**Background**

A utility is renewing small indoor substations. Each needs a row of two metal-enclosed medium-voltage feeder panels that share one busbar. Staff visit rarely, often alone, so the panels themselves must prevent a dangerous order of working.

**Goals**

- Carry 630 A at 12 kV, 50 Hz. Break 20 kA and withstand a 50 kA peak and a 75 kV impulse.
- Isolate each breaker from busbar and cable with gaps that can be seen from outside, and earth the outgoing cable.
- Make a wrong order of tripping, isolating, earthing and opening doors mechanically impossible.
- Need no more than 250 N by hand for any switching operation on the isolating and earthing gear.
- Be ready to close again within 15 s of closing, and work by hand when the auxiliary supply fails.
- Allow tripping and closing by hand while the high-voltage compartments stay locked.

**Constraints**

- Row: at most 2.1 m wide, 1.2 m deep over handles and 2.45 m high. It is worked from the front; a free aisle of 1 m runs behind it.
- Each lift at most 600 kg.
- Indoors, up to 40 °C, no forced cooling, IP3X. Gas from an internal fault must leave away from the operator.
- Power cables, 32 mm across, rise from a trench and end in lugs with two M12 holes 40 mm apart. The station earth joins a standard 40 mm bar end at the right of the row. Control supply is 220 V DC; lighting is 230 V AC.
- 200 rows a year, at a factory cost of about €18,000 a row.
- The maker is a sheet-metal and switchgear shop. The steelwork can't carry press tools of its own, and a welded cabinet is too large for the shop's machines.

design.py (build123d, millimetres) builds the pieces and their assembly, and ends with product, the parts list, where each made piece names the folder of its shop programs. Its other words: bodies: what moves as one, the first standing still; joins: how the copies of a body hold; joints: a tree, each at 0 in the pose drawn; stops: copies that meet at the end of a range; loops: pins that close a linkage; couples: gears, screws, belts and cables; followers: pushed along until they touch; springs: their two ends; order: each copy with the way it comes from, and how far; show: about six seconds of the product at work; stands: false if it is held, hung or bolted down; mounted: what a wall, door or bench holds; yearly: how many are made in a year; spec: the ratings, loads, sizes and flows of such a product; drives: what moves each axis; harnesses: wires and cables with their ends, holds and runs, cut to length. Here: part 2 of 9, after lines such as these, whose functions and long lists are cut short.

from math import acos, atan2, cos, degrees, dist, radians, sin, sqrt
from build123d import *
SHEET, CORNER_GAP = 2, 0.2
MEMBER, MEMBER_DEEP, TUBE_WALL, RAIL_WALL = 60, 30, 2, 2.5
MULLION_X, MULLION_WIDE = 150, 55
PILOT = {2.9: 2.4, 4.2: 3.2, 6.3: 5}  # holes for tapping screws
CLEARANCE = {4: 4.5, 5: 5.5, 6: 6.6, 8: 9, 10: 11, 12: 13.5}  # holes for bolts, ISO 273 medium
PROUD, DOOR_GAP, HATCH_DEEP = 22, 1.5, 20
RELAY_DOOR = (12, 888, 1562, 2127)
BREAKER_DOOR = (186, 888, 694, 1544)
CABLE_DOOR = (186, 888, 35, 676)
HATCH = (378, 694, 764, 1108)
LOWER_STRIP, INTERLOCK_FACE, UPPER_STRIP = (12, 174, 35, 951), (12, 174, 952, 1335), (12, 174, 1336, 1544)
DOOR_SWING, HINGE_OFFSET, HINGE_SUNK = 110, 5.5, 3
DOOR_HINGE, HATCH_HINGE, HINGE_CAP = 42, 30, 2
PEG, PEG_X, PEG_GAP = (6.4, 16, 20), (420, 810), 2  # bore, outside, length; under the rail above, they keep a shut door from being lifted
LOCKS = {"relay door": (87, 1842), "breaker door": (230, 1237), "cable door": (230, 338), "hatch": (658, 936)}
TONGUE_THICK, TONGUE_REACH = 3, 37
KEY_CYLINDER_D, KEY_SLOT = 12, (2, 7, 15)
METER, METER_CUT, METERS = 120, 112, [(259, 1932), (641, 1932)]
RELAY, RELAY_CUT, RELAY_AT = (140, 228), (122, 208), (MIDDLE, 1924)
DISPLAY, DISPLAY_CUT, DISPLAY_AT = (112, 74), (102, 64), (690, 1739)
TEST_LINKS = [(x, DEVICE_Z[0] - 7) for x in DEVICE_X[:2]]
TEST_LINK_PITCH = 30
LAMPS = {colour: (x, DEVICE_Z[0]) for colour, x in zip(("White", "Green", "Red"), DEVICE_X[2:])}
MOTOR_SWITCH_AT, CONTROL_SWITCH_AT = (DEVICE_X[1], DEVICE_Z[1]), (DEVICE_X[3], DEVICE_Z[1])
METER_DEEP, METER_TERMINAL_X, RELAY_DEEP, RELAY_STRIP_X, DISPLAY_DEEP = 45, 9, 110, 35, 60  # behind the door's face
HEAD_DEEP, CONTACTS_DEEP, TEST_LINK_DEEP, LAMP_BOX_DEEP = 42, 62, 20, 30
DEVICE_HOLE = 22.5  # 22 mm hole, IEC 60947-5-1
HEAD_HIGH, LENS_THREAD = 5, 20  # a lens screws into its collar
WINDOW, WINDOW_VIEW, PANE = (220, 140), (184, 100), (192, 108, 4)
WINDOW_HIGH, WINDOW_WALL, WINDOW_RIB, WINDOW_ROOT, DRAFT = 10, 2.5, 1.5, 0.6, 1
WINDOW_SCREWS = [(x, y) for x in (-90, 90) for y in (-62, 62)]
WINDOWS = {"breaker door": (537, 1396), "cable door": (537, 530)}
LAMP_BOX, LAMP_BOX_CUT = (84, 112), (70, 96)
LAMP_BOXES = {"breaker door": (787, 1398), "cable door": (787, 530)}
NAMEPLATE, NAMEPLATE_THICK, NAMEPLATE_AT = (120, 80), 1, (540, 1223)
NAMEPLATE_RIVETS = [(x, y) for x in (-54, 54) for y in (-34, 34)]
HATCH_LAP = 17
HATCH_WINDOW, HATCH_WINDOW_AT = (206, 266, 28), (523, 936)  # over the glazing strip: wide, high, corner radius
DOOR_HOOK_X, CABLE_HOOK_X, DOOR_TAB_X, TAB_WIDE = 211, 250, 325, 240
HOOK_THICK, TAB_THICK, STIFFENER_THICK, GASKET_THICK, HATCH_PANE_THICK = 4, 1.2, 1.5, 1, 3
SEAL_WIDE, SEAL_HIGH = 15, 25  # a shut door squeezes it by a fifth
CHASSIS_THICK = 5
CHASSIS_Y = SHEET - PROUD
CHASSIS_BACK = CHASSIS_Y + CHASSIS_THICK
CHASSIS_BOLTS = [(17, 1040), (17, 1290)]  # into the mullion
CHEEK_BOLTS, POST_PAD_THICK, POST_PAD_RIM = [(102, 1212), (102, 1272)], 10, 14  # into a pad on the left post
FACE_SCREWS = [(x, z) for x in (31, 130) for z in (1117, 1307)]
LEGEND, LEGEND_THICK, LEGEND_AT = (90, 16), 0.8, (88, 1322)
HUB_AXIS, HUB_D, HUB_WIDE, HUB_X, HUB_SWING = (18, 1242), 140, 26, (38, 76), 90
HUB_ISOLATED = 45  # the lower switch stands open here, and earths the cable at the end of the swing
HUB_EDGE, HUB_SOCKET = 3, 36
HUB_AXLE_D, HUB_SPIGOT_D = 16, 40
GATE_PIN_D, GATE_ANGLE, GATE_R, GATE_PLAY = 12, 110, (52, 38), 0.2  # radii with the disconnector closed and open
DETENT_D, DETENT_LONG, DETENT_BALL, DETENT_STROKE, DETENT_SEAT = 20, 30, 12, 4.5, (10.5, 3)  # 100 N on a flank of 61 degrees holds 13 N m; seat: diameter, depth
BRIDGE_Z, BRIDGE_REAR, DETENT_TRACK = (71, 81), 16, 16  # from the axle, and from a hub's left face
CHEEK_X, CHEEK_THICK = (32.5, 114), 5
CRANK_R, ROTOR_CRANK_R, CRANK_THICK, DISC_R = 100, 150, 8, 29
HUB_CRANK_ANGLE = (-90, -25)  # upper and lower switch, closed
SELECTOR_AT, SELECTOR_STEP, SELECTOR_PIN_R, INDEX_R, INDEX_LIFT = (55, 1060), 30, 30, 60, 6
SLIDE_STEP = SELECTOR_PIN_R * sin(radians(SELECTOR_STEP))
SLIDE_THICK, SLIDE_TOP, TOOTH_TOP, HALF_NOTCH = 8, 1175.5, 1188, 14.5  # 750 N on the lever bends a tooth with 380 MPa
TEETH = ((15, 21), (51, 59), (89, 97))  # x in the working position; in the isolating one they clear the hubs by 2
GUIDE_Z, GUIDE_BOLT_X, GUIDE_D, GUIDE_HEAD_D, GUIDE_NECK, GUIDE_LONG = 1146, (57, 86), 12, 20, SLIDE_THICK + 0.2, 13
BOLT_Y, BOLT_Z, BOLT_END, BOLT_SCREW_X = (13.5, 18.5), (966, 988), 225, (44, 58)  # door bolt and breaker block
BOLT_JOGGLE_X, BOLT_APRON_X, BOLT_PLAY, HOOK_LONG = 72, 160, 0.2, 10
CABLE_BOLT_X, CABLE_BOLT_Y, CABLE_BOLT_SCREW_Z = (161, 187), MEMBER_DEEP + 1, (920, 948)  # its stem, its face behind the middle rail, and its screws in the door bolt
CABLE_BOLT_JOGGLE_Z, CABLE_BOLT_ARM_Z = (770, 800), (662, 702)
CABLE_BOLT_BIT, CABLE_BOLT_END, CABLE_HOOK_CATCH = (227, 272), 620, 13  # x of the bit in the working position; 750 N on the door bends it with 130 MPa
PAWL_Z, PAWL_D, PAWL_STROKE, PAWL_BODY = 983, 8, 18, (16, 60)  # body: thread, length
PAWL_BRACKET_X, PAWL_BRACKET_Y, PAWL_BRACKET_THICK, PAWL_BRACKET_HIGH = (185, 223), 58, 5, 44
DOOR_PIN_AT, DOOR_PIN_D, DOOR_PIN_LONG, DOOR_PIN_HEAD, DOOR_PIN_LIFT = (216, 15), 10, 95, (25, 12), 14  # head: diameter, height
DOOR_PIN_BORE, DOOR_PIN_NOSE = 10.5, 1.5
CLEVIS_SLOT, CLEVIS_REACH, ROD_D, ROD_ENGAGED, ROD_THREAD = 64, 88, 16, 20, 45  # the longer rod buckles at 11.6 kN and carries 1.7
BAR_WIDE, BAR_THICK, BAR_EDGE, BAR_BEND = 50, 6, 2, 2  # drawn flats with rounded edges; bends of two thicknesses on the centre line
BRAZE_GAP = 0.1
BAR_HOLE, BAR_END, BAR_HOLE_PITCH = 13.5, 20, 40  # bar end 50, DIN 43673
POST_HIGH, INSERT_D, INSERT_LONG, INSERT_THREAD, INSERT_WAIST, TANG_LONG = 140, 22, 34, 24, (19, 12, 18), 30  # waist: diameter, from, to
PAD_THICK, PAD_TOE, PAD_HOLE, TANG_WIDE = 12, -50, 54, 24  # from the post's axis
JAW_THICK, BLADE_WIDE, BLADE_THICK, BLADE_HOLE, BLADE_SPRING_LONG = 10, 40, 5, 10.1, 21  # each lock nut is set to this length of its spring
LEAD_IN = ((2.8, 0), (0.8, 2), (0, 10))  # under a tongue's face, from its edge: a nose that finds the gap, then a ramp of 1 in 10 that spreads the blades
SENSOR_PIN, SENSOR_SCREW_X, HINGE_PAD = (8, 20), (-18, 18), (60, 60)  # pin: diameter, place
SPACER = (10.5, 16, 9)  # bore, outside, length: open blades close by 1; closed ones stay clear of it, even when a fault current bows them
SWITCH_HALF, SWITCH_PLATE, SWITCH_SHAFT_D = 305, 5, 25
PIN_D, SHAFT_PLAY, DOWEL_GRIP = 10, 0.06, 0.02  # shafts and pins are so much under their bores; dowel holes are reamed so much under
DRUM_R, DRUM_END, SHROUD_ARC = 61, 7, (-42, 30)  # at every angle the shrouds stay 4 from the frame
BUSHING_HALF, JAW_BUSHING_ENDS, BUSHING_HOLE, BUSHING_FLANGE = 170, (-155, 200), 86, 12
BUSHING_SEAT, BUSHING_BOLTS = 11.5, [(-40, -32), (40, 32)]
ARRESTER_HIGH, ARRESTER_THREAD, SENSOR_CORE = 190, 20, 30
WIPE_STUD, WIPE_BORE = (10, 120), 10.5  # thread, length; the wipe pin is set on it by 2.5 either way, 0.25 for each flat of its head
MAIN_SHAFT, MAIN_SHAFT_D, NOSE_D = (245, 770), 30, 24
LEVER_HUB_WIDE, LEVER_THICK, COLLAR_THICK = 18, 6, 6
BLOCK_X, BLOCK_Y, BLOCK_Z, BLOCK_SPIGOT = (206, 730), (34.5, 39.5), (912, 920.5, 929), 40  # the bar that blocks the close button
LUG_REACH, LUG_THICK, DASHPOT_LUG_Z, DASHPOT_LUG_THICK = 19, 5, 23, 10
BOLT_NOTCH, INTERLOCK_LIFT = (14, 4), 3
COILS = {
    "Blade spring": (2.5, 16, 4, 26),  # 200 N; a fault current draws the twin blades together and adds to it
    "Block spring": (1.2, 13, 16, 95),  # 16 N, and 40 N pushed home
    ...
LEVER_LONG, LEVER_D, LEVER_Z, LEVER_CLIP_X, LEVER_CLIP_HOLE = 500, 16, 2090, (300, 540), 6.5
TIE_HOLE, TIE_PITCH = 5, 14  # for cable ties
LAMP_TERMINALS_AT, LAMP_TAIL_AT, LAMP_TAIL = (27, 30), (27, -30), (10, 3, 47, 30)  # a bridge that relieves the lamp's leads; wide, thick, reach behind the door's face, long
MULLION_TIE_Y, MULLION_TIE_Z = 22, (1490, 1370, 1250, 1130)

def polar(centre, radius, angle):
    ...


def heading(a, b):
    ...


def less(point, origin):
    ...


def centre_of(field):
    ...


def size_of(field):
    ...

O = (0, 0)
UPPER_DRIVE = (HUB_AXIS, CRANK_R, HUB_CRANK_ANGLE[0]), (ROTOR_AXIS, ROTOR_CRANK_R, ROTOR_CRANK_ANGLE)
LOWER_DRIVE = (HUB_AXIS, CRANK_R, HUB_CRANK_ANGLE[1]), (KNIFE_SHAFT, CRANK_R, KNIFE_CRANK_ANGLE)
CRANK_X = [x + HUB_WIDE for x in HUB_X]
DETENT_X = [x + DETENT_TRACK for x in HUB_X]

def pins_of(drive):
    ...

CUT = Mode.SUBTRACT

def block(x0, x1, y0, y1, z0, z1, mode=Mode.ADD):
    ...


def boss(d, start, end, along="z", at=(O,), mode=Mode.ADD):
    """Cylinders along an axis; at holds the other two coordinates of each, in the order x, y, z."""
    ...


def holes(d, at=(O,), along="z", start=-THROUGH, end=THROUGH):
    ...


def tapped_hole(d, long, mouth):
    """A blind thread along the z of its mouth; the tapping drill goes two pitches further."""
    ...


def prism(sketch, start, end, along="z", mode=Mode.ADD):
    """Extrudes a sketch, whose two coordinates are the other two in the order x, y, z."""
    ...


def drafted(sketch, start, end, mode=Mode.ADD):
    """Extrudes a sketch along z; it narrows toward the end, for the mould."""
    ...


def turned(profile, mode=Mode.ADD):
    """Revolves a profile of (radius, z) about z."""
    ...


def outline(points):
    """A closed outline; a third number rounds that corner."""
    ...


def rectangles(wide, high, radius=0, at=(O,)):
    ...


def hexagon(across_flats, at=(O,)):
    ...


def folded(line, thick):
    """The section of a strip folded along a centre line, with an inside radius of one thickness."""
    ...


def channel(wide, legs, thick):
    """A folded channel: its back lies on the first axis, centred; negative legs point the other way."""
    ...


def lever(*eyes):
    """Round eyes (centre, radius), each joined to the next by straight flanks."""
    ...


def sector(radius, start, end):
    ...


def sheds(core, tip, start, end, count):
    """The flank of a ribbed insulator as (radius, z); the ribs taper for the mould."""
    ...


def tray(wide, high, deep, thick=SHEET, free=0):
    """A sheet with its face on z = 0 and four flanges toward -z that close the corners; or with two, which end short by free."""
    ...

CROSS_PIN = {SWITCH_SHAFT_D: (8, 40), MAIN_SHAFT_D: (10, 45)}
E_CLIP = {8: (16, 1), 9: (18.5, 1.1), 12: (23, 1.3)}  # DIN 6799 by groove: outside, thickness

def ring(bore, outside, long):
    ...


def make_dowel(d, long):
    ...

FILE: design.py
# ---------------------------------------------------------------- doors; z points out of the front
def make_relay_door():
    def on(*spots):
        return [less(spot, centre_of(RELAY_DOOR)) for spot in spots]

    with BuildPart() as part:
        add(tray(*size_of(RELAY_DOOR), PROUD - DOOR_GAP))
        for size, spots in (((METER_CUT, METER_CUT), METERS), (RELAY_CUT, [RELAY_AT]), (DISPLAY_CUT, [DISPLAY_AT])):
            prism(rectangles(*size, at=on(*spots)), -SHEET, 0, mode=CUT)
        holes(DEVICE_HOLE, on(*LAMPS.values(), MOTOR_SWITCH_AT, CONTROL_SWITCH_AT, LOCKS["relay door"]))
        holes(8.5, on(*[(x, z + side * TEST_LINK_PITCH / 2) for x, z in TEST_LINKS for side in (-1, 1)]))
    return part.part


def windowed_door(door, field):
    window = less(WINDOWS[door], centre_of(field))
    with BuildPart() as part:
        add(tray(*size_of(field), PROUD - DOOR_GAP))
        prism(rectangles(WINDOW_VIEW[0] - 2, WINDOW_VIEW[1] - 2, 12, [window]), -SHEET, 0, mode=CUT)
        holes(DEVICE_HOLE, [less(LOCKS[door], centre_of(field))])
        holes(4.5, [(window[0] + x, window[1] + y) for x, y in WINDOW_SCREWS])
        prism(rectangles(*LAMP_BOX_CUT, at=[less(LAMP_BOXES[door], centre_of(field))]), -SHEET, 0, mode=CUT)
    return part.part


def make_breaker_door():
    hatch, plate = less(centre_of(HATCH), centre_of(BREAKER_DOOR)), less(NAMEPLATE_AT, centre_of(BREAKER_DOOR))
    with BuildPart() as part:
        add(windowed_door("breaker door", BREAKER_DOOR))
        prism(rectangles(*[v - 2 * HATCH_LAP for v in size_of(HATCH)], 6, [hatch]), -SHEET, 0, mode=CUT)
        holes(3.1, [(plate[0] + x, plate[1] + y) for x, y in NAMEPLATE_RIVETS])
    return part.part


def make_cable_door():
    return windowed_door("cable door", CABLE_DOOR)


def hatch_window(inset, at=O):
    wide, high, radius = HATCH_WINDOW
    return rectangles(wide - 2 * inset, high - 2 * inset, radius - inset, [at])


def make_hatch():
    with BuildPart() as part:
        add(tray(*size_of(HATCH), HATCH_DEEP))
        prism(hatch_window(4, less(HATCH_WINDOW_AT, centre_of(HATCH))), -SHEET, 0, mode=CUT)
        holes(DEVICE_HOLE, [less(LOCKS["hatch"], centre_of(HATCH))])
    return part.part


def make_glazing_strip():
    """H section: the outer groove takes the hatch's sheet, the inner one the pane."""
    with BuildPart() as part:
        prism(hatch_window(0), 0, 3)
        fillet(part.edges().group_by(Axis.Z)[-1], 2)
        prism(hatch_window(4), -SHEET, 0)
        prism(hatch_window(0), -SHEET - 3, -SHEET)
        add(make_hatch_pane(), mode=CUT)
        prism(hatch_window(13), -SHEET - 3, 3, mode=CUT)
    return part.part


def make_hatch_pane():
    with BuildPart() as part:
        prism(hatch_window(9), -(SHEET + HATCH_PANE_THICK) / 2, (HATCH_PANE_THICK - SHEET) / 2)
    return part.part


def window_view(margin=0):
    """The barrel-shaped opening."""
    x, y = WINDOW_VIEW[0] / 2 + margin, WINDOW_VIEW[1] / 2 + margin
    with BuildSketch() as view:
        with BuildLine():
            for side in (-1, 1):
                ThreePointArc((-x, side * (y - 13)), (0, side * y), (x, side * (y - 13)))
                Line((side * x, 13 - y), (side * x, y - 13))
        make_face()
        fillet(view.vertices(), 10 + margin)
    return view.sketch


def make_window_frame():
    """A moulded shell: the lip round the opening presses the pane, a rib centres it and four bosses take the screws."""
    under, seat = WINDOW_HIGH - WINDOW_WALL, GASKET_THICK + PANE[2]
    with BuildPart() as part:
        drafted(rectangles(*WINDOW, 5), 0, WINDOW_HIGH)
        chamfer(part.edges().group_by(Axis.Z)[-1], 2)
        drafted(rectangles(*[v - 2 * WINDOW_WALL for v in WINDOW], 5 - WINDOW_WALL), 0, under, CUT)  # the hollow back
        drafted(rectangles(*[v + 1 + 2 * WINDOW_RIB for v in PANE[:2]], 4 + WINDOW_RIB), under, 0)
        drafted(rectangles(*[v + 1 for v in PANE[:2]], 4), 0, under, CUT)
        drafted(window_view(WINDOW_RIB), under, seat)
        drafted(window_view(), WINDOW_HIGH, 0, CUT)
        with Locations(*WINDOW_SCREWS):
            Cone(3.9, 4.05, under, align=(Align.CENTER, Align.CENTER, Align.MIN))
        fillet(part.faces().filter_by(Plane.XY).filter_by_position(Axis.Z, under - 0.1, under + 0.1).edges(), WINDOW_ROOT)
        holes(PILOT[4.2], WINDOW_SCREWS, end=8)
        fillet(part.faces().filter_by(Plane.XY).filter_by_position(Axis.Z, 7.9, 8.1).edges(), WINDOW_ROOT)
    return part.part


def make_window_pane():
    with BuildPart() as part:
        prism(rectangles(*PANE[:2], 4), 0, PANE[2])
    return part.part


def make_window_gasket():
    with BuildPart() as part:
        prism(rectangles(*PANE[:2], 4), 0, GASKET_THICK)
        prism(rectangles(*WINDOW_VIEW, 12), 0, GASKET_THICK, mode=CUT)
    return part.part


def make_nameplate():
    with BuildPart() as part:
        prism(rectangles(*NAMEPLATE, 3), 0, NAMEPLATE_THICK)
        holes(3.1, NAMEPLATE_RIVETS)
    return part.part


def make_door_stiffener():
    with BuildPart() as part:
        prism(channel(30, -15, STIFFENER_THICK), -250, 250, "y")
    return part.part


def door_seal(field):
    wide, high = size_of(field)
    with BuildPart() as part:
        prism(rectangles(wide - 9, high - 9), -SHEET - SEAL_HIGH, -SHEET)
        prism(rectangles(wide - 9 - 2 * SEAL_WIDE, high - 9 - 2 * SEAL_WIDE), -SHEET - SEAL_HIGH, -SHEET, mode=CUT)
    return part.part


def make_relay_door_seal():
    return door_seal(RELAY_DOOR)


def make_breaker_door_seal():
    return door_seal(BREAKER_DOOR)


def make_cable_door_seal():
    return door_seal(CABLE_DOOR)


def make_door_hook():
    """Reaches over the interlock's bolt and drops behind it; origin on the door's inner face, level with the bolt's top."""
    behind = PROUD - SHEET + BOLT_Y[1] + 1
    with BuildPart() as part:
        prism(outline([(0, -15), (22, -15, 3), (22, 1, 2), (behind, 1), (behind, -9), (behind + HOOK_LONG, -9, 2), (behind + HOOK_LONG, 16, 5), (0, 16)]), -HOOK_THICK / 2, HOOK_THICK / 2, "x")
    return part.part


def make_cable_door_hook():
    """Reaches under the cable door's bolt and rises behind it; origin on the door's inner face, level with the bolt's end."""
    behind = PROUD - SHEET + CABLE_BOLT_Y + BOLT_Y[1] - BOLT_Y[0] + 1
    end = behind + CABLE_HOOK_CATCH
    with BuildPart() as part:
        prism(outline([(0, -40), (end, -20, 5), (end, CABLE_HOOK_CATCH, 3), (behind, CABLE_HOOK_CATCH), (behind, -3, 1.5), (0, -3)]), -HOOK_THICK / 2, HOOK_THICK / 2, "x")
    return part.part


def make_door_peg():
    return ring(*PEG)


def make_door_ramp():
    """On the cable door; lifts the door pin as that door shuts. Origin on the door's inner face."""
    level = PROUD - SHEET + DOOR_PIN_AT[1] + DOOR_PIN_D / 2
    with BuildPart() as part:
        prism(outline([O, (level, 0, 10), (level + 45, -DOOR_PIN_LIFT - 4, 2), (level + 45, -25, 2), (0, -50)]), -HOOK_THICK / 2, HOOK_THICK / 2, "x")
    return part.part


def make_door_finger():
    """On the breaker door; strikes the door pin's head unless that is lifted, so the cable door must be shut first."""
    reach, high = PROUD - SHEET + DOOR_PIN_AT[1] - DOOR_PIN_D / 2 - 1, DOOR_PIN_HEAD[1]
    with BuildPart() as part:
        prism(outline([(0, 2), (reach, 2, 1), (reach, high, 1), (0, high)]), -HOOK_THICK / 2, HOOK_THICK / 2, "x")
    return part.part


def make_door_pin():
    head, high = DOOR_PIN_HEAD
    with BuildPart() as part:
        turned([(0, -high), (head / 2, -high), (head / 2, 0), (DOOR_PIN_D / 2, 0), (DOOR_PIN_D / 2, DOOR_PIN_LONG, DOOR_PIN_NOSE), (0, DOOR_PIN_LONG)])
    return part.part


def make_door_tab():
    """Stands on the cable door's top edge, behind the rim of the breaker door, so that this opens first."""
    with BuildPart() as part:
        half = TAB_THICK / 2
        prism(folded([(-14, half), (-half, half), (-half, BREAKER_DOOR[2] - CABLE_DOOR[3] + 4)], TAB_THICK), -TAB_WIDE / 2, TAB_WIDE / 2, "x")
    return part.part


def hinge_pin_half(long, reach, hand):
    """The lower half with its pin, the leg that is welded on, and the tooth that ends the swing."""
    with BuildPart() as part:
        boss(10, -long / 2, 0)
        fillet(part.edges().group_by(Axis.Z)[0], 2)
        block(-2, 2, 0, reach, 2 - long / 2, -1)
        block(-4.5, 4.5, reach - 2, reach, -long / 2, 0)
        prism(sector(5, *sorted((0, hand * (180 - DOOR_SWING / 2)))), 0, 3)
        boss(5.5, 0, long / 2 - HINGE_CAP)
    return part.part


def hinge_socket_half(long, hand):
    with BuildPart() as part:
        boss(10, 0, long / 2)
        fillet(part.edges().group_by(Axis.Z)[-1], 2)
        block(-hand * 3.5, -hand * HINGE_OFFSET, 0, 12, 4, long / 2 - 2)
        prism(sector(6, *sorted((-hand * DOOR_SWING, hand * (180 - DOOR_SWING / 2)))), 0, 3.2, mode=CUT)
        holes(5.6, end=long / 2 - HINGE_CAP + 0.2)
    return part.part


def make_door_hinge_pin():
    return hinge_pin_half(DOOR_HINGE, PROUD - HINGE_SUNK, 1)


def make_door_hinge_socket():
    return hinge_socket_half(DOOR_HINGE, 1)


def make_hatch_hinge_pin():
    return hinge_pin_half(HATCH_HINGE, HATCH_DEEP - HINGE_SUNK, -1)


def make_hatch_hinge_socket():
    return hinge_socket_half(HATCH_HINGE, -1)


def lock_rose(d, high, barrel):
    with BuildPart() as part:
        turned([(6.05, -barrel), (11, -barrel), (11, 0), (d / 2, 0), (d / 2, high / 2, high / 3), (12, high), (6.05, high)])
    return part.part


def lock_handle(size, rose, barrel, grip, seat, keyed=False):
    """A tapering lever that points to -y; the square on its spindle begins grip behind the face and is seat long."""
    rows = ((24, 7, 4, 23), (16, 17, 11, 25), (0, 22, 15, 26), (-24, 17, 10, 30), (-56, 13, 8, 33), (-80, 11, 7, 34), (-88, 6, 4, 34))  # y, wide, thick, z
    with BuildPart() as part:
        for y, wide, thick, z in rows:
            with BuildSketch(Plane.XZ.offset(-y * size)):
                with Locations((0, rose + z * size)):
                    Ellipse(wide / 2, thick / 2)
        loft()
        turned([(0, -grip), (6, -grip), (6, -barrel - 1.1), (7.5, -barrel - 1.1), (7.5, -barrel - 0.1), (6, -barrel - 0.1), (6, rose), (11, rose), (8, rose + 26 * size), (0, rose + 26 * size)])
        prism(rectangles(8, 8, 1), -grip - seat, -grip)
        if keyed:
            face = rose + 26 * size + 8.5
            boss(KEY_CYLINDER_D, rose, face)
            prism(rectangles(*KEY_SLOT[:2]), face - KEY_SLOT[2], face, mode=CUT)
        holes(5, end=12 - grip - seat)
    return part.part


def make_lock_rose():
    return lock_rose(34, 7, 16)


def make_hatch_rose():
    return lock_rose(30, 6, 16)


def make_door_handle():
    return lock_handle(1, 7, 16, PROUD + RAIL_WALL, TONGUE_THICK, keyed=True)


def make_hatch_handle():
    return lock_handle(0.6, 6, 16, HATCH_DEEP + SHEET, TONGUE_THICK, keyed=True)


def make_ring_nut():
    """M22 x 1.5, behind the door on locks, lamps and switches."""
    with BuildPart() as part:
        prism(hexagon(27), -5, 0)
        holes(22)
    return part.part


def make_lock_tongue():
    with BuildPart() as part:
        prism(lever((O, 10), ((8 - TONGUE_REACH, 0), 8)), -TONGUE_THICK, 0)
        prism(rectangles(8.1, 8.1), -TONGUE_THICK, 0, mode=CUT)
    return part.part


# ---------------------------------------------------------------- instruments on the doors; the door's face is z = 0
def panel_case(front, thick, cut, deep, radius):
    """A bezel, and behind it a case with two sprung barbs that catch behind the door."""
    with BuildPart() as part:
        prism(rectangles(*front, radius), 0, thick)
        chamfer(part.edges().group_by(Axis.Z)[-1], 1)
        prism(rectangles(cut[0] - 0.4, cut[1] - 0.4), -deep, 0)
        x = cut[0] / 2
        prism(outline([(-x - 0.6, -SHEET), (x + 0.6, -SHEET), (x - 0.2, -SHEET - 6), (0.2 - x, -SHEET - 6)]), -10, 10, "y")
    return part.part


def meter_face():
    half = METER / 2 - 7
    return outline([(-half, -half), (half - 36, -half), (half, 36 - half), (half, half), (-half, half)])


METER_PIVOT = (36, -36)


def make_meter_case():
    with BuildPart() as part:
        add(panel_case((METER, METER), 10, (METER_CUT, METER_CUT), METER_DEEP, 3))
        prism(meter_face(), 6, 10, mode=CUT)
        prism(rectangles(14, 16, 1, [(-METER_TERMINAL_X, 0), (METER_TERMINAL_X, 0)]), -METER_DEEP - 12, -METER_DEEP)  # screw terminals
        block(-40, METER_PIVOT[0] + 4, METER_PIVOT[1] - 0.6, METER_PIVOT[1] + 0.6, 7.6, 8.2)  # pointer at zero
    return part.part


def make_meter_dial():
    with BuildPart() as part:
        prism(meter_face(), 6, 7)
        with Locations((*METER_PIVOT, 7)):
            with PolarLocations(76, 11, 90, 90, endpoint=True):
                Box(8, 0.8, 0.6, mode=CUT)
    return part.part


def make_meter_glass():
    with BuildPart() as part:
        prism(meter_face(), 8.8, 9.8)
    return part.part


RELAY_SCREEN, RELAY_KEYPAD, RELAY_THICK = (68, 38, 1, [(-4, 52)]), (-4, -48), 14


def make_relay_case():
    with BuildPart() as part:
        add(panel_case(RELAY, RELAY_THICK - 4, RELAY_CUT, RELAY_DEEP, 4))
        prism(rectangles(RELAY[0] - 22, RELAY[1] - 6, 4, [(-4, 0)]), 0, RELAY_THICK)
        prism(rectangles(*RELAY_SCREEN), RELAY_THICK - 2, RELAY_THICK, mode=CUT)
        holes(4, [(x - 4, y) for x in (-30, -10, 10, 30) for y in (0, 10)], start=RELAY_THICK - 1)  # signal lights
        prism(rectangles(88, 56, 6, [RELAY_KEYPAD]), RELAY_THICK, RELAY_THICK + 0.4)
        boss(13, RELAY_THICK, RELAY_THICK + 2.5, at=[RELAY_KEYPAD])
        boss(10, RELAY_THICK, RELAY_THICK + 2, at=[polar(RELAY_KEYPAD, 16, 90 * k) for k in range(4)] + [polar(RELAY_KEYPAD, 34, 180 * k) for k in range(2)])
        for x in (-RELAY_STRIP_X, RELAY_STRIP_X):
            block(x - 8, x + 8, -80, 80, -RELAY_DEEP - 12, -RELAY_DEEP)  # terminal strips
    return part.part


def make_relay_screen():
    with BuildPart() as part:
        prism(rectangles(*RELAY_SCREEN), RELAY_THICK - 2, RELAY_THICK - 0.5)
    return part.part


def make_live_display():
    with BuildPart() as part:
        add(panel_case(DISPLAY, 6, DISPLAY_CUT, DISPLAY_DEEP, 2))
        prism(rectangles(DISPLAY[0] - 10, DISPLAY[1] - 10, 1), 5, 6, mode=CUT)
        boss(9, 5, 8.5, at=[(x, 16) for x in (-25, 0, 25)])  # a light for each phase
        prism(rectangles(20, 9, 3, [(0, -15)]), 5, 8.5)  # test key
        fillet(part.edges().group_by(Axis.Z)[-1], 2)
    return part.part


def lamp_box_knob():
    with BuildPart() as part:
        turned([(0, 6), (8, 6), (7, 14, 2), (0, 14)])
    return part.part


def make_lamp_box():
    with BuildPart() as part:
        add(panel_case(LAMP_BOX, 6, LAMP_BOX_CUT, LAMP_BOX_DEEP, 4))
        turned([(0, -LAMP_BOX_DEEP), (24, -LAMP_BOX_DEEP), (24, -85, 20), (0, -85)])  # lamp cover
        wide, thick, reach, long = LAMP_TAIL
        prism(rectangles(wide, long, at=[LAMP_TAIL_AT]), -reach, -LAMP_BOX_DEEP)
        prism(rectangles(wide, long - 2 * thick, at=[LAMP_TAIL_AT]), thick - reach, -LAMP_BOX_DEEP, mode=CUT)
        add(lamp_box_knob().moved(Pos(-12, -34)))
        holes(4, [(6, 36)], start=4)
    return part.part


def make_lamp_box_rocker():
    with BuildPart() as part:
        prism(outline([(-17, 6), (21, 6), (21, 11), (2, 8.5), (-17, 8)]), -7, 16, "x")
    return part.part


def tagged_head():
    """Collar and M22 barrel of a 22 mm device, with its tag."""
    with BuildPart() as part:
        prism(outline([(-16, -33, 2), (16, -33, 2), (16, 14, 6), (-16, 14, 6)]), 0, 2)
        prism(rectangles(27, 9, 1, [(0, -26)]), 2, 2.6)
        boss(30, 0, HEAD_HIGH)
        boss(22, -HEAD_DEEP, 0)
        for side in (-1, 1):
            block(side * 2, side * 12, -6, 6, -HEAD_DEEP, 9 - HEAD_DEEP, CUT)  # terminal bays
    return part.part


def make_lamp_body():
    with BuildPart() as part:
        add(tagged_head())
        holes(LENS_THREAD, start=0)
    return part.part


def lens():
    with BuildPart() as part:
        turned([(0, HEAD_HIGH), (14, HEAD_HIGH), (14, 16, 5), (0, 16)])
        boss(LENS_THREAD, 0.5, HEAD_HIGH)
    return part.part


def make_white_lens():
    return lens()


def make_green_lens():
    return lens()


def make_red_lens():
    return lens()


def make_motor_switch_body():
    with BuildPart() as part:
        add(tagged_head())
        holes(10.1, start=-8)
    return part.part


def switch_knob(d, seat, long, high):
    with BuildPart() as part:
        prism(rectangles(9, long, 4), seat + 1, seat + high)
        fillet(part.edges().group_by(Axis.Z)[-1], 1.5)
        boss(d, seat, seat + 6)
        boss(10, -8, seat)
    return part.part


def make_motor_switch_knob():
    return switch_knob(26, 5, 30, 20)


def make_control_switch_body():
    with BuildPart() as part:
        prism(rectangles(50, 50, 3), 0, 6)
        prism(rectangles(47, 49, 2), 6, 7)
        boss(22, -16, 0)
        holes(10.1, start=-8)
    return part.part


def make_control_switch_knob():
    return switch_knob(29, 7, 38, 20)


def make_control_switch_contacts():
    with BuildPart() as part:
        prism(rectangles(43, 43, 4), -CONTACTS_DEEP, -SHEET)
        holes(22, start=-16)
    return part.part


def make_test_link_base():
    posts = [(0, side * TEST_LINK_PITCH / 2) for side in (-1, 1)]
    with BuildPart() as part:
        prism(lever((posts[0], 7.5), (posts[1], 7.5)), 0, 5)
        boss(8, -TEST_LINK_DEEP, 0, at=posts)
        prism(lever((posts[0], 4.5), (posts[1], 4.5)), 5, 7)
        boss(11, 5, 19, at=posts)
        chamfer(part.edges().group_by(Axis.Z)[-1], 1.5)
    return part.part


# ---------------------------------------------------------------- interlock
INDEX_AT = (SELECTOR_AT[0] + INDEX_R, SELECTOR_AT[1])
SELECTOR_PIN = polar(SELECTOR_AT, SELECTOR_PIN_R, -90 - SELECTOR_STEP)
SECTOR_THICK, SELECTOR_PIN_D, SELECTOR_GRIP = 5, 8, SHEET + CHASSIS_THICK + SLIDE_THICK + 0.5
GATE_PIN, GATE_STROKE = polar(HUB_AXIS, GATE_R[0], GATE_ANGLE), GATE_R[0] - GATE_R[1]
DETENT_R = HUB_D / 2 + sqrt(DETENT_BALL**2 - DETENT_SEAT[0] ** 2) / 2  # the seated ball's centre
CABLE_BOLT_SCREWS = [(sum(CABLE_BOLT_X) / 2, z) for z in CABLE_BOLT_SCREW_Z]
PAWL_Y = BOLT_Y[1] + 1 + HOOK_LONG
CHEEKS_OVER = CHEEK_X[1] + CHEEK_THICK - CHEEK_X[0]
GATE_GRIP = CHEEKS_OVER + 2 * GATE_PLAY  # the pin floats between head and clip
HUB_LONG, NOTCH_WIDE, SOCKET_D, SOCKET_ANGLE = HUB_X[1] - HUB_X[0] - 0.2, SLIDE_THICK + 1, LEVER_D + 0.5, 180 - HUB_SWING / 2
INTERLOCK_SWITCH_AT = (MULLION_X - CHASSIS_THICK - LUG_REACH, sum(BOLT_Y) / 2)


def make_interlock_face():
    def on(*spots):
        return [less(spot, centre_of(INTERLOCK_FACE)) for spot in spots]

    with BuildPart() as part:
        add(tray(*size_of(INTERLOCK_FACE), PROUD))
        prism(rectangles(HUB_WIDE + 2, 120, 5, on(*[(x + HUB_WIDE / 2, HUB_AXIS[1]) for x in HUB_X])), -SHEET, 0, mode=CUT)
        holes(CLEARANCE[6], on(*FACE_SCREWS))
        holes(CLEARANCE[8], on(*[(x, GUIDE_Z) for x in GUIDE_BOLT_X]))
        holes(DEVICE_HOLE, on(SELECTOR_AT))
        holes(12.5, on(INDEX_AT))
    return part.part


def make_legend_plate():
    with BuildPart() as part:
        prism(rectangles(*LEGEND, 1), 0, LEGEND_THICK)
    return part.part


def make_chassis():
    """Lies behind the face plate; its leg is bolted to the mullion. Origin: the outer corner of the fold, level with the hubs."""
    def on(*spots):
        return [less(spot, (MULLION_X, HUB_AXIS[1])) for spot in spots]

    half, level = CHASSIS_THICK / 2, HUB_AXIS[1]
    with BuildPart() as part:
        prism(folded([(18 - MULLION_X, half), (-half, half), (-half, MEMBER_DEEP - CHASSIS_Y)], CHASSIS_THICK), INTERLOCK_FACE[2] + 5 - level, INTERLOCK_FACE[3] - 12 - level)
        block(CHEEK_X[0] + CHEEK_THICK - MULLION_X, CHEEK_X[1] - MULLION_X, 0, CHASSIS_THICK, -64, 64, CUT)
        block(-CHASSIS_THICK, 0, BOLT_Y[0] - BOLT_PLAY - CHASSIS_Y, MEMBER_DEEP - CHASSIS_Y, BOLT_Z[0] - BOLT_PLAY - level, BOLT_Z[1] + BOLT_PLAY - level, CUT)
        for d, spots in ((6, FACE_SCREWS), (CLEARANCE[8], [(x, GUIDE_Z) for x in GUIDE_BOLT_X]), (22, [SELECTOR_AT]), (12, [INDEX_AT])):
            holes(d, on(*spots), "y", end=CHASSIS_THICK)
        holes(8, [(y - CHASSIS_Y, z - level) for y, z in CHASSIS_BOLTS], "x")
        holes(TIE_HOLE, [(MULLION_TIE_Y - CHASSIS_Y, z - level) for z in MULLION_TIE_Z[2:]], "x")
    return part.part


def cheek(*rear):
    """Carries the axle, and guides the gate pin toward it; rear is the outline behind the axle."""
    foot = CHASSIS_BACK - HUB_AXIS[0]
    with BuildPart() as part:
        prism(outline([(foot, -44), *rear, (foot + 2, BRIDGE_Z[1]), (foot + 2, 58), (foot, 56)]), 0, CHEEK_THICK, "x")
        holes(HUB_AXLE_D, along="x")
        prism(lever(*[(polar(O, r, GATE_ANGLE), GATE_PIN_D / 2 + 0.1) for r in (GATE_R[0] + 0.5, GATE_R[1] - 0.5)]), 0, CHEEK_THICK, "x", CUT)
    return part.part


def make_left_cheek():
    spots = [less(spot, HUB_AXIS) for spot in CHEEK_BOLTS]
    deep, half = [v + POST_PAD_RIM for v in spots[1]]
    with BuildPart() as part:
        add(cheek((deep, -half, 10), (deep, half, 10), (BRIDGE_REAR, BRIDGE_Z[1])))
        holes(CLEARANCE[8], spots, "x")
    return part.part


def make_right_cheek():
    return cheek((BRIDGE_REAR, -18, 10), (BRIDGE_REAR, BRIDGE_Z[1]))


def make_detent_bridge():
    """Spaces the cheeks and carries a ball plunger over each hub; origin over the axle, on the left cheek."""
    left = CHEEK_X[0] + CHEEK_THICK
    with BuildPart() as part:
        block(0, CHEEK_X[1] - left, CHASSIS_BACK - HUB_AXIS[0], BRIDGE_REAR, 0, BRIDGE_Z[1] - BRIDGE_Z[0])
        holes(DETENT_D, [(x - left, 0) for x in DETENT_X])
    return part.part


def make_detent_body():
    with BuildPart() as part:
        boss(DETENT_D, 0, DETENT_LONG)
        holes(DETENT_BALL + 0.1, end=DETENT_BALL + 2)
        prism(hexagon(10), DETENT_LONG - 8, DETENT_LONG, mode=CUT)
    return part.part


def make_detent_ball():
    with BuildPart() as part:
        Sphere(DETENT_BALL / 2)
    return part.part


def gate_track(*stations):
    """The slot that the gate pin runs in, through stations of (turn of the hub, radius of the pin); its two ends are the hub's stops."""
    half = GATE_PIN_D / 2 + GATE_PLAY
    with BuildSketch() as sketch:
        for (start, near), (end, far) in zip(stations, stations[1:]):
            spots = [polar(O, radius, GATE_ANGLE - turn) for turn, radius in ((start, near), ((start + end) / 2, (near + far) / 2), (end, far))]
            if start == end:
                add(lever((spots[0], half), (spots[2], half)))
            else:
                SlotArc(Edge.make_three_point_arc(*spots), 2 * half)
    return sketch.sketch


def upper_track():
    """A scroll: it draws the gate pin evenly inward as the disconnector opens."""
    return gate_track((0, GATE_R[0]), (HUB_SWING / 2, sum(GATE_R) / 2), (HUB_SWING, GATE_R[1]))


def lower_track():
    """Two lanes that meet at open. With the disconnector closed the knife goes from closed to open and stops; only there can the pin cross,
    and so the disconnector move; only with that fully open can the knife go on to earth."""
    outer, inner = GATE_R
    return gate_track((0, outer), (HUB_ISOLATED, outer), (HUB_ISOLATED, inner), (HUB_SWING, inner))


def hub_notch(turn):
    """The centre line of the notch that stands over the slide when the hub has turned so far, from the rim inward."""
    ends = [less((CHASSIS_BACK + SLIDE_THICK / 2, z), HUB_AXIS) for z in (SLIDE_TOP - NOTCH_WIDE, TOOTH_TOP)]
    return [polar(O, dist(O, end), heading(O, end) - turn) for end in ends]


def rim_holes(*halts):
    """The lever's socket and the detent's seats, as (x, angle, diameter, depth)."""
    return [(HUB_WIDE / 2, SOCKET_ANGLE, SOCKET_D, HUB_SOCKET), *[(DETENT_TRACK, 90 - turn, *DETENT_SEAT) for turn in (*halts, HUB_SWING)]]


def hub(track, *halts):
    """The lever goes into the radial socket, and the gate pin runs in the track. At each halt the detent finds a seat, and a half notch
    admits the slide to the working position; only the full notch at the end admits it to maintenance."""
    with BuildPart() as part:
        boss(HUB_D, 0, HUB_WIDE, "x")
        fillet(part.edges().filter_by(GeomType.CIRCLE), HUB_EDGE)
        boss(HUB_SPIGOT_D, 0, HUB_LONG, "x")
        holes(HUB_AXLE_D, along="x")
        prism(track, 0, HUB_WIDE, "x", CUT)
        for x, angle, d, deep in rim_holes(*halts):
            with Locations(Plane((x, *polar(O, HUB_D / 2, angle)), z_dir=(0, *polar(O, 1, angle)))):
                Hole(d / 2, deep)
                with Locations((0, 0, -deep)):
                    Cone(0, d / 2, 0.3 * d, align=(Align.CENTER, Align.CENTER, Align.MAX), mode=CUT)
        for turn in (*halts, HUB_SWING):
            prism(lever(*[(end, NOTCH_WIDE / 2) for end in hub_notch(turn)]), 0 if turn == HUB_SWING else HUB_WIDE - HALF_NOTCH, HUB_WIDE, "x", CUT)
    return part.part


def make_upper_switch_hub():
    return hub(upper_track(), 0)


def make_lower_switch_hub():
    return hub(lower_track(), 0, HUB_ISOLATED)


def hub_crank(angle):
    """Welded all round to the hub's spigot."""
    with BuildPart() as part:
        boss(2 * DISC_R, 0, CRANK_THICK, "x")
        prism(lever((O, 18), (polar(O, CRANK_R, angle), 12)), 0, CRANK_THICK, "x")
        holes(HUB_SPIGOT_D + 0.2, along="x")
        holes(10, [polar(O, CRANK_R, angle)], "x")
    return part.part


def make_upper_hub_crank():
    return hub_crank(HUB_CRANK_ANGLE[0])

def make_lower_hub_crank():
    return hub_crank(HUB_CRANK_ANGLE[1])


def make_locking_slide():
    """Its teeth stand in the hubs' notches, except in the isolating position. Origin: the first guide."""
    def on(*spots):
        return [(*less(spot, (GUIDE_BOLT_X[0], GUIDE_Z)), *spot[2:]) for spot in spots]

    pin_x, pin_z = SELECTOR_PIN
    neck, under, foot = SELECTOR_AT[0] + 10, GUIDE_Z - 18, pin_x - 12
    teeth = [corner for left, right in TEETH[::-1] for corner in ((right, SLIDE_TOP, 1), (right, TOOTH_TOP), (left, TOOTH_TOP), (left, SLIDE_TOP, 1))]
    with BuildPart() as part:
        prism(outline(on((TEETH[0][0], under), (neck, under, 5), (neck, pin_z + 14, 5), (foot, pin_z + 14, 4), (foot, BOLT_Z[0], 4), (neck + 16, BOLT_Z[0], 4),
                         (neck + 16, under, 5), (TEETH[2][1], under), *teeth[1:-1])), 0, SLIDE_THICK, "y")
        prism(lever(((0.1 - 2 * SLIDE_STEP, 0), GUIDE_D / 2 + 0.1), ((GUIDE_BOLT_X[1] - GUIDE_BOLT_X[0] - 0.1, 0), GUIDE_D / 2 + 0.1)), 0, SLIDE_THICK, "y", CUT)
        prism(lever(*[(spot, 4.1) for spot in on((pin_x, pin_z + 1), (pin_x, pin_z - 5))]), 0, SLIDE_THICK, "y", CUT)
        holes(6, on(*[(x, sum(BOLT_Z) / 2) for x in BOLT_SCREW_X]), "y")
    return part.part


def make_slide_guide():
    with BuildPart() as part:
        turned([(4, 0), (GUIDE_D / 2, 0), (GUIDE_D / 2, GUIDE_NECK), (GUIDE_HEAD_D / 2, GUIDE_NECK), (GUIDE_HEAD_D / 2, GUIDE_LONG), (4, GUIDE_LONG)])
    return part.part


def make_door_bolt():
    """Traps the door's hook except in the maintenance position, and can't leave the working position before the breaker's blocking arm
    has made way; the tab on its apron pushes the close block. Origin: its first screw."""
    thick, half, x0 = BOLT_Y[1] - BOLT_Y[0], (BOLT_Z[1] - BOLT_Z[0]) / 2, BOLT_SCREW_X[0]
    far, notch = sum(BOLT_Y) / 2 - CHASSIS_BACK - SLIDE_THICK, DOOR_HOOK_X - 2 * SLIDE_STEP - x0
    vee, (wide, deep) = INTERLOCK_SWITCH_AT[0] - x0, BOLT_NOTCH
    joggle, tab, level = BOLT_JOGGLE_X - x0, BLOCK_X[0] - x0 - thick / 2, sum(BOLT_Z) / 2
    with BuildPart() as part:
        prism(folded([(-10, thick / 2), (joggle, thick / 2), (joggle + far - thick / 2, far), (BOLT_END - x0, far)], thick), -half, half)
        block(BOLT_APRON_X - x0, tab - 2.5 * thick, far - thick / 2, far + thick / 2, BLOCK_Z[0] - level, 0)
        prism(folded([(BOLT_APRON_X - x0, far), (tab, far), (tab, far + 30)], thick), BLOCK_Z[0] - 6 - level, BLOCK_Z[1] + 6 - level)
        block(notch - 6, notch + 6, 0, far + thick, half - 11, half, CUT)
        prism(outline([(vee - wide / 2, half), (vee, half - deep), (vee + wide / 2, half)]), 0, far + thick, "y", CUT)  # frees the interlock switch in the working position
        holes(6.6, [(x - x0, 0) for x in BOLT_SCREW_X], "y")
        holes(6, [less(spot, (x0, level)) for spot in CABLE_BOLT_SCREWS], "y")
    return part.part


def make_cable_door_bolt():
    """Hangs from the door bolt and passes behind the middle rail, which backs it; its bit traps the cable door's hook
    except in the maintenance position. Origin: its lower screw."""
    def on(*spots):
        return [(*less(spot, CABLE_BOLT_SCREWS[0]), *spot[2:]) for spot in spots]

    thick, level, top = BOLT_Y[1] - BOLT_Y[0], CABLE_BOLT_SCREW_Z[0], CABLE_BOLT_SCREW_Z[1] + 10
    near, far = thick / 2, CABLE_BOLT_Y - BOLT_Y[1] + thick / 2
    line = [(y, z - level) for y, z in zip((far, far, near, near), (CABLE_BOLT_END, *CABLE_BOLT_JOGGLE_Z, top))]
    (left, right), (start, end), (under, over) = CABLE_BOLT_X, CABLE_BOLT_BIT, CABLE_BOLT_ARM_Z
    with BuildPart() as part:
        prism(folded(line, thick), left - right, end - left, "x")
        prism(outline(on((left, top, 3), (left, under, 10), (start, under, 5), (start, CABLE_BOLT_END, 2), (end, CABLE_BOLT_END, 2), (end, over, 10), (right, over, 10), (right, top, 3))),
              0, far + thick, "y", Mode.INTERSECT)
        holes(CLEARANCE[6], on(*CABLE_BOLT_SCREWS), "y")
    return part.part


def make_pawl_bracket():
    """Welded behind the mullion; backs the door bolt beside the hook, and carries the pawl. Origin on the pawl's axis, at y = 0."""
    (left, right), half = [x - DOOR_HOOK_X for x in PAWL_BRACKET_X], PAWL_BRACKET_THICK / 2
    with BuildPart() as part:
        prism(folded([(left + half, RAIL_WALL), (left + half, PAWL_BRACKET_Y + half), (right, PAWL_BRACKET_Y + half)], PAWL_BRACKET_THICK), -PAWL_BRACKET_HIGH / 2, PAWL_BRACKET_HIGH / 2)
        block(left, right, BOLT_Y[0] - BOLT_PLAY, PAWL_BRACKET_Y - 20, -PAWL_BRACKET_HIGH, BOLT_Z[1] + 2 * BOLT_PLAY - PAWL_Z, CUT)
        holes(PAWL_BODY[0], along="y")
    return part.part


def make_pawl_body():
    d, long = PAWL_BODY
    with BuildPart() as part:
        boss(d, 2, long + 2)
        holes(PAWL_D + 0.1, end=2 * PAWL_STROKE)
        prism(hexagon(8), long - 4, long + 2, mode=CUT)
    return part.part


def make_pawl():
    """Follows the door's hook into the bolt's notch, and so holds the selector at maintenance until the door is shut again."""
    return make_dowel(PAWL_D, 2 * PAWL_STROKE - 2)


def make_selector_rose():
    return lock_rose(72, 10, SHEET + CHASSIS_THICK)


def make_selector_handle():
    return lock_handle(0.95, 10, SHEET + CHASSIS_THICK, SELECTOR_GRIP, SECTOR_THICK)


def make_selector_sector():
    pin = less(SELECTOR_PIN, SELECTOR_AT)
    with BuildPart() as part:
        prism(sector(INDEX_R + 9, -2 * SELECTOR_STEP - 10, 10), -SECTOR_THICK, 0)
        prism(lever((O, 13), (pin, 10)), -SECTOR_THICK, 0)
        prism(rectangles(8.1, 8.1), -SECTOR_THICK, 0, mode=CUT)
        holes(SELECTOR_PIN_D - DOWEL_GRIP, [pin])
        holes(6.2, [polar(O, INDEX_R, -k * SELECTOR_STEP) for k in range(3)])
    return part.part


def make_index_body():
    with BuildPart() as part:
        prism(hexagon(17), 0, 8)
        boss(12, -SHEET - CHASSIS_THICK, 0)
        holes(6.1)
    return part.part


def make_index_knob():
    with BuildPart() as part:
        tip = -SELECTOR_GRIP - SECTOR_THICK
        turned([(0, tip), (3, tip), (3, 8), (8, 8), (8, 13), (15, 17, 2), (15, 26, 5), (0, 26)])
    return part.part


CLIP_FOR = {10: 8, 12: 9, 16: 12, 20: 12}
PIN_HEAD, PIN_TAIL, PIN_FLOAT, LARGEST_TAIL = 2, 4, 0.1, 16


def clip_groove(d):
    return E_CLIP[CLIP_FOR[d]][1] + 0.05


def pin_profile(d, grip):
    """Shank and tail as (diameter, z), from the tip to the head."""
    shank, tip = d - SHAFT_PLAY, grip + PIN_TAIL
    tail = min(shank, LARGEST_TAIL)
    return [(tail - 2 * EDGE, tip), (tail, tip - EDGE), *[(tail, grip + PIN_FLOAT), (shank, grip + PIN_FLOAT)] * (tail < shank), (shank, 0)]


def headed_pin(d, grip):
    """The head bears at z = 0, and an E-clip follows the grip."""
    with BuildPart() as part:
        turned([(0, grip + PIN_TAIL), *[(size / 2, z) for size, z in pin_profile(d, grip)], (d / 2 + PIN_HEAD, 0), (d / 2 + PIN_HEAD, -PIN_HEAD), (0, -PIN_HEAD)])
        add(ring(CLIP_FOR[d], d, clip_groove(d)).moved(Pos(0, 0, grip + PIN_FLOAT)), mode=CUT)
    return part.part


def make_hub_axle():
    return headed_pin(HUB_AXLE_D, CHEEKS_OVER)


def make_gate_pin():
    return headed_pin(GATE_PIN_D, GATE_GRIP)


FORK_OVER, ARMS_OVER = JAW_THICK + 2 * BLADE_THICK, LEVER_HUB_WIDE + 2 * LEVER_THICK


def make_fork_pin():
    return headed_pin(10, FORK_OVER)


def make_clevis():
    """The pin lies along x through the origin, the rod along +z."""
    with BuildPart() as part:
        prism(outline([(-10, -12, 8), (10, -12, 8), (10, CLEVIS_SLOT + 10), (-10, CLEVIS_SLOT + 10)]), -FORK_OVER / 2, FORK_OVER / 2, "x")
        boss(1.5 * ROD_D, CLEVIS_SLOT, CLEVIS_REACH)
        block(-CRANK_THICK / 2 - 0.2, CRANK_THICK / 2 + 0.2, -10, 10, -12, CLEVIS_SLOT, CUT)
        holes(10, along="x")
        holes(ROD_D, start=CLEVIS_SLOT)
    return part.part


def rod_length(drive):
    return round(dist(*pins_of(drive))) - 2 * (CLEVIS_REACH - ROD_ENGAGED)


def make_upper_drive_rod():
    return make_dowel(ROD_D, rod_length(UPPER_DRIVE))


def make_lower_drive_rod():
    return make_dowel(ROD_D, rod_length(LOWER_DRIVE))


def make_operating_lever():
    return make_dowel(LEVER_D, LEVER_LONG)


# ---------------------------------------------------------------- shafts, bearings and insulators that several units share
BUSH_FLANGE, BUSH_LONG, BUSH_LIP, BUSH_GRIP = 4, 8, 3.5, 0.06
BUSH_CLOSING = 0.05  # the bore is cut so much over, and closes by as much as the bush is pressed in
EDGE = 0.5  # chamfer on turned ends
BUSH_SEAT = {SWITCH_SHAFT_D: 32, MAIN_SHAFT_D: 38}


def bush(d):
    with BuildPart() as part:
        seat, flange = (BUSH_SEAT[d] + BUSH_GRIP) / 2, BUSH_SEAT[d] / 2 + BUSH_LIP
        bore = (d + BUSH_CLOSING) / 2
        turned([(bore, -BUSH_FLANGE), (flange, -BUSH_FLANGE), (flange, 0), (seat, 0), (seat, BUSH_LONG - 2 * EDGE), (seat - EDGE, BUSH_LONG), (bore + EDGE, BUSH_LONG), (bore, BUSH_LONG - EDGE)])
    return part.part


def make_shaft_bush():
    return bush(SWITCH_SHAFT_D)


def make_main_bush():
    return bush(MAIN_SHAFT_D)


def pinned_hub(d):
    with BuildPart() as part:
        boss(CROSS_PIN[d][1], -LEVER_HUB_WIDE / 2, LEVER_HUB_WIDE / 2, "x")
        holes(d, along="x")
        holes(CROSS_PIN[d][0])
    return part.part


def make_shaft_collar():
    return pinned_hub(SWITCH_SHAFT_D)


def make_main_collar():
    return pinned_hub(MAIN_SHAFT_D)


def shaft(d, span, pins, grip=0, play=SHAFT_PLAY):
    """Ground bar along x from 0, with cross holes; span and pins are places in the panel."""
    with BuildPart() as part:
        boss(d - play, 0, span[1] - span[0], "x")
        chamfer(part.edges().filter_by(GeomType.CIRCLE), 2 * EDGE)
        holes(CROSS_PIN[d][0] - grip, [(x - span[0], 0) for x in pins])
    return part.part


def fork_slot(d, way):
    with BuildPart() as part:
        extrude(rectangles(LEVER_HUB_WIDE, 400, 1, [(0, 208 + d / 2)]).moved(Rot(way, 0, 0)), amount=200, both=True)
    return part.part


def fork(d, side, way, eye=0, eyes=()):
    """A cross-pinned lever about x with that side view, slotted toward the angle way."""
    with BuildPart() as part:
        prism(side, -ARMS_OVER / 2, ARMS_OVER / 2, "x")
        add(fork_slot(d, way), mode=CUT)
        holes(d, along="x")
        holes(CROSS_PIN[d][0])
        if eyes:
            holes(eye - DOWEL_GRIP, eyes, "x")
    return part.part


def arm(d, tip):
    return lever((O, d / 2 + 11), (tip, 12))


def drive_crank(radius):
    """A flat lever about x, welded to a collar."""
    with BuildPart() as part:
        prism(arm(SWITCH_SHAFT_D, (radius, 0)), -CRANK_THICK / 2, CRANK_THICK / 2, "x")
        holes(SWITCH_SHAFT_D + 0.3, along="x")
        holes(PIN_D, [(radius, 0)], "x")
    return part.part


def make_rotor_crank():
    return drive_crank(ROTOR_CRANK_R)


def make_drive_crank():
    return drive_crank(CRANK_R)


def insert_room():
    with BuildPart() as part:
        prism(hexagon(INSERT_D), 0, INSERT_LONG)
        waist, start, end = INSERT_WAIST
        add(ring(waist, 2 * INSERT_D, end - start).moved(Pos(0, 0, start)), mode=CUT)
    return part.part


def insert(d):
    with BuildPart() as part:
        add(insert_room())
        tapped_hole(d, INSERT_THREAD, Plane.XY)
    return part.part


def make_insert():
    return insert(12)


def make_rod_insert():
    return insert(WIPE_STUD[0])


def ribbed_post(high, core, tip, foot, head):
    """Foot and head are what is let into its ends, each with its origin on that end."""
    with BuildPart() as part:
        turned([(0, 0), (core, 0), *sheds(core, tip, 14, high - 14, 7), (core, high), (0, high)])
        add([foot, head.moved(Pos(0, 0, high))], mode=CUT)
    return part.part


def make_post_insulator():
    hole = Solid.make_cylinder(6, INSERT_THREAD)
    return ribbed_post(POST_HIGH, 28, 38, hole, hole.moved(Rot(180, 0, 0)))


def make_sensing_insulator():
    """A pin beside the foot's thread and two threads in the head keep it and its contact from turning."""
    with BuildPart() as threads:
        boss(8, -INSERT_THREAD, 0, at=[(x, 0) for x in SENSOR_SCREW_X])
    with BuildPart() as part:
        add(ribbed_post(POST_HIGH, SENSOR_CORE, 38, Solid.make_cylinder(6, INSERT_THREAD), threads.part))
        boss(SENSOR_PIN[0], -SWITCH_PLATE, 0, at=[(SENSOR_PIN[1], 0)])
    return part.part


def bushing_body(low, high):
    with BuildPart() as part:
        top = BUSHING_SEAT + BUSHING_FLANGE
        turned([(0, low), (32, low), *sheds(32, 41, low + 2, -top - 4, 7), (32, -top), (42, -top + 8), (42, top), (32, top + 3),
                *sheds(32, 41, top + 4, high - 2, 7), (32, high), (0, high)])
        prism(rectangles(100, 88, 10), BUSHING_SEAT, top)
        holes(6.6, BUSHING_BOLTS)
    return part.part


def mortises(at):
    return rectangles(JAW_THICK + 2 * BRAZE_GAP, TANG_WIDE + 2 * BRAZE_GAP, at=at)


def make_rotor_pad():
    """The bar is bolted through it, with a nut."""
    with BuildPart() as part:
        prism(rectangles(BAR_WIDE, PAD_HOLE + BAR_END - PAD_TOE, 6, [(0, (PAD_HOLE + BAR_END + PAD_TOE) / 2)]), 0, PAD_THICK)
        holes(BAR_HOLE, [(0, PAD_HOLE)])
        prism(mortises([O]), 0, PAD_THICK, mode=CUT)
    return part.part


def make_hinge_pad():
    with BuildPart() as part:
        prism(rectangles(*HINGE_PAD, 12), 0, PAD_THICK)
        holes(CLEARANCE[8], [(x, 0) for x in SENSOR_SCREW_X])
        prism(mortises([O]), 0, PAD_THICK, mode=CUT)
    return part.part


def coil(name, long):
    wire, outside, *_ = COILS[name]
    return ring(outside - 2 * wire, outside, long)


def make_blade_spring():
    return coil("Blade spring", BLADE_SPRING_LONG)


def make_blade_spacer():
    return ring(*SPACER)


def lead_in(edge, start, end, way=1):
    """Thins the edge of a tongue that the blades meet first; way is the way of y from it into the tongue."""
    for side in (-1, 1):
        prism(outline([(side * (JAW_THICK / 2 - under), edge + way * along) for under, along in (*LEAD_IN, O)]), start, end, mode=CUT)


# ---------------------------------------------------------------- rotary disconnector
BLADE_X = [side * (JAW_THICK + BLADE_THICK) / 2 for side in (-1, 1)]
CRANK_COLLAR_X = [x + CRANK_THICK + LEVER_HUB_WIDE / 2 for x in CRANK_X]
CARRIER_HALF = SWITCH_HALF - BUSH_FLANGE - 0.5
STUB_START = CARRIER_HALF - DRUM_END - LEVER_HUB_WIDE
STUB_PIN_X = STUB_START + LEVER_HUB_WIDE / 2
TONGUE_PAST, PARKING_PAST, PARKING_Z = BLADE_WIDE / 2 + LEAD_IN[-1][1], 15, -3  # how far the tongues reach past a blade's middle; the parking tongue's tenon
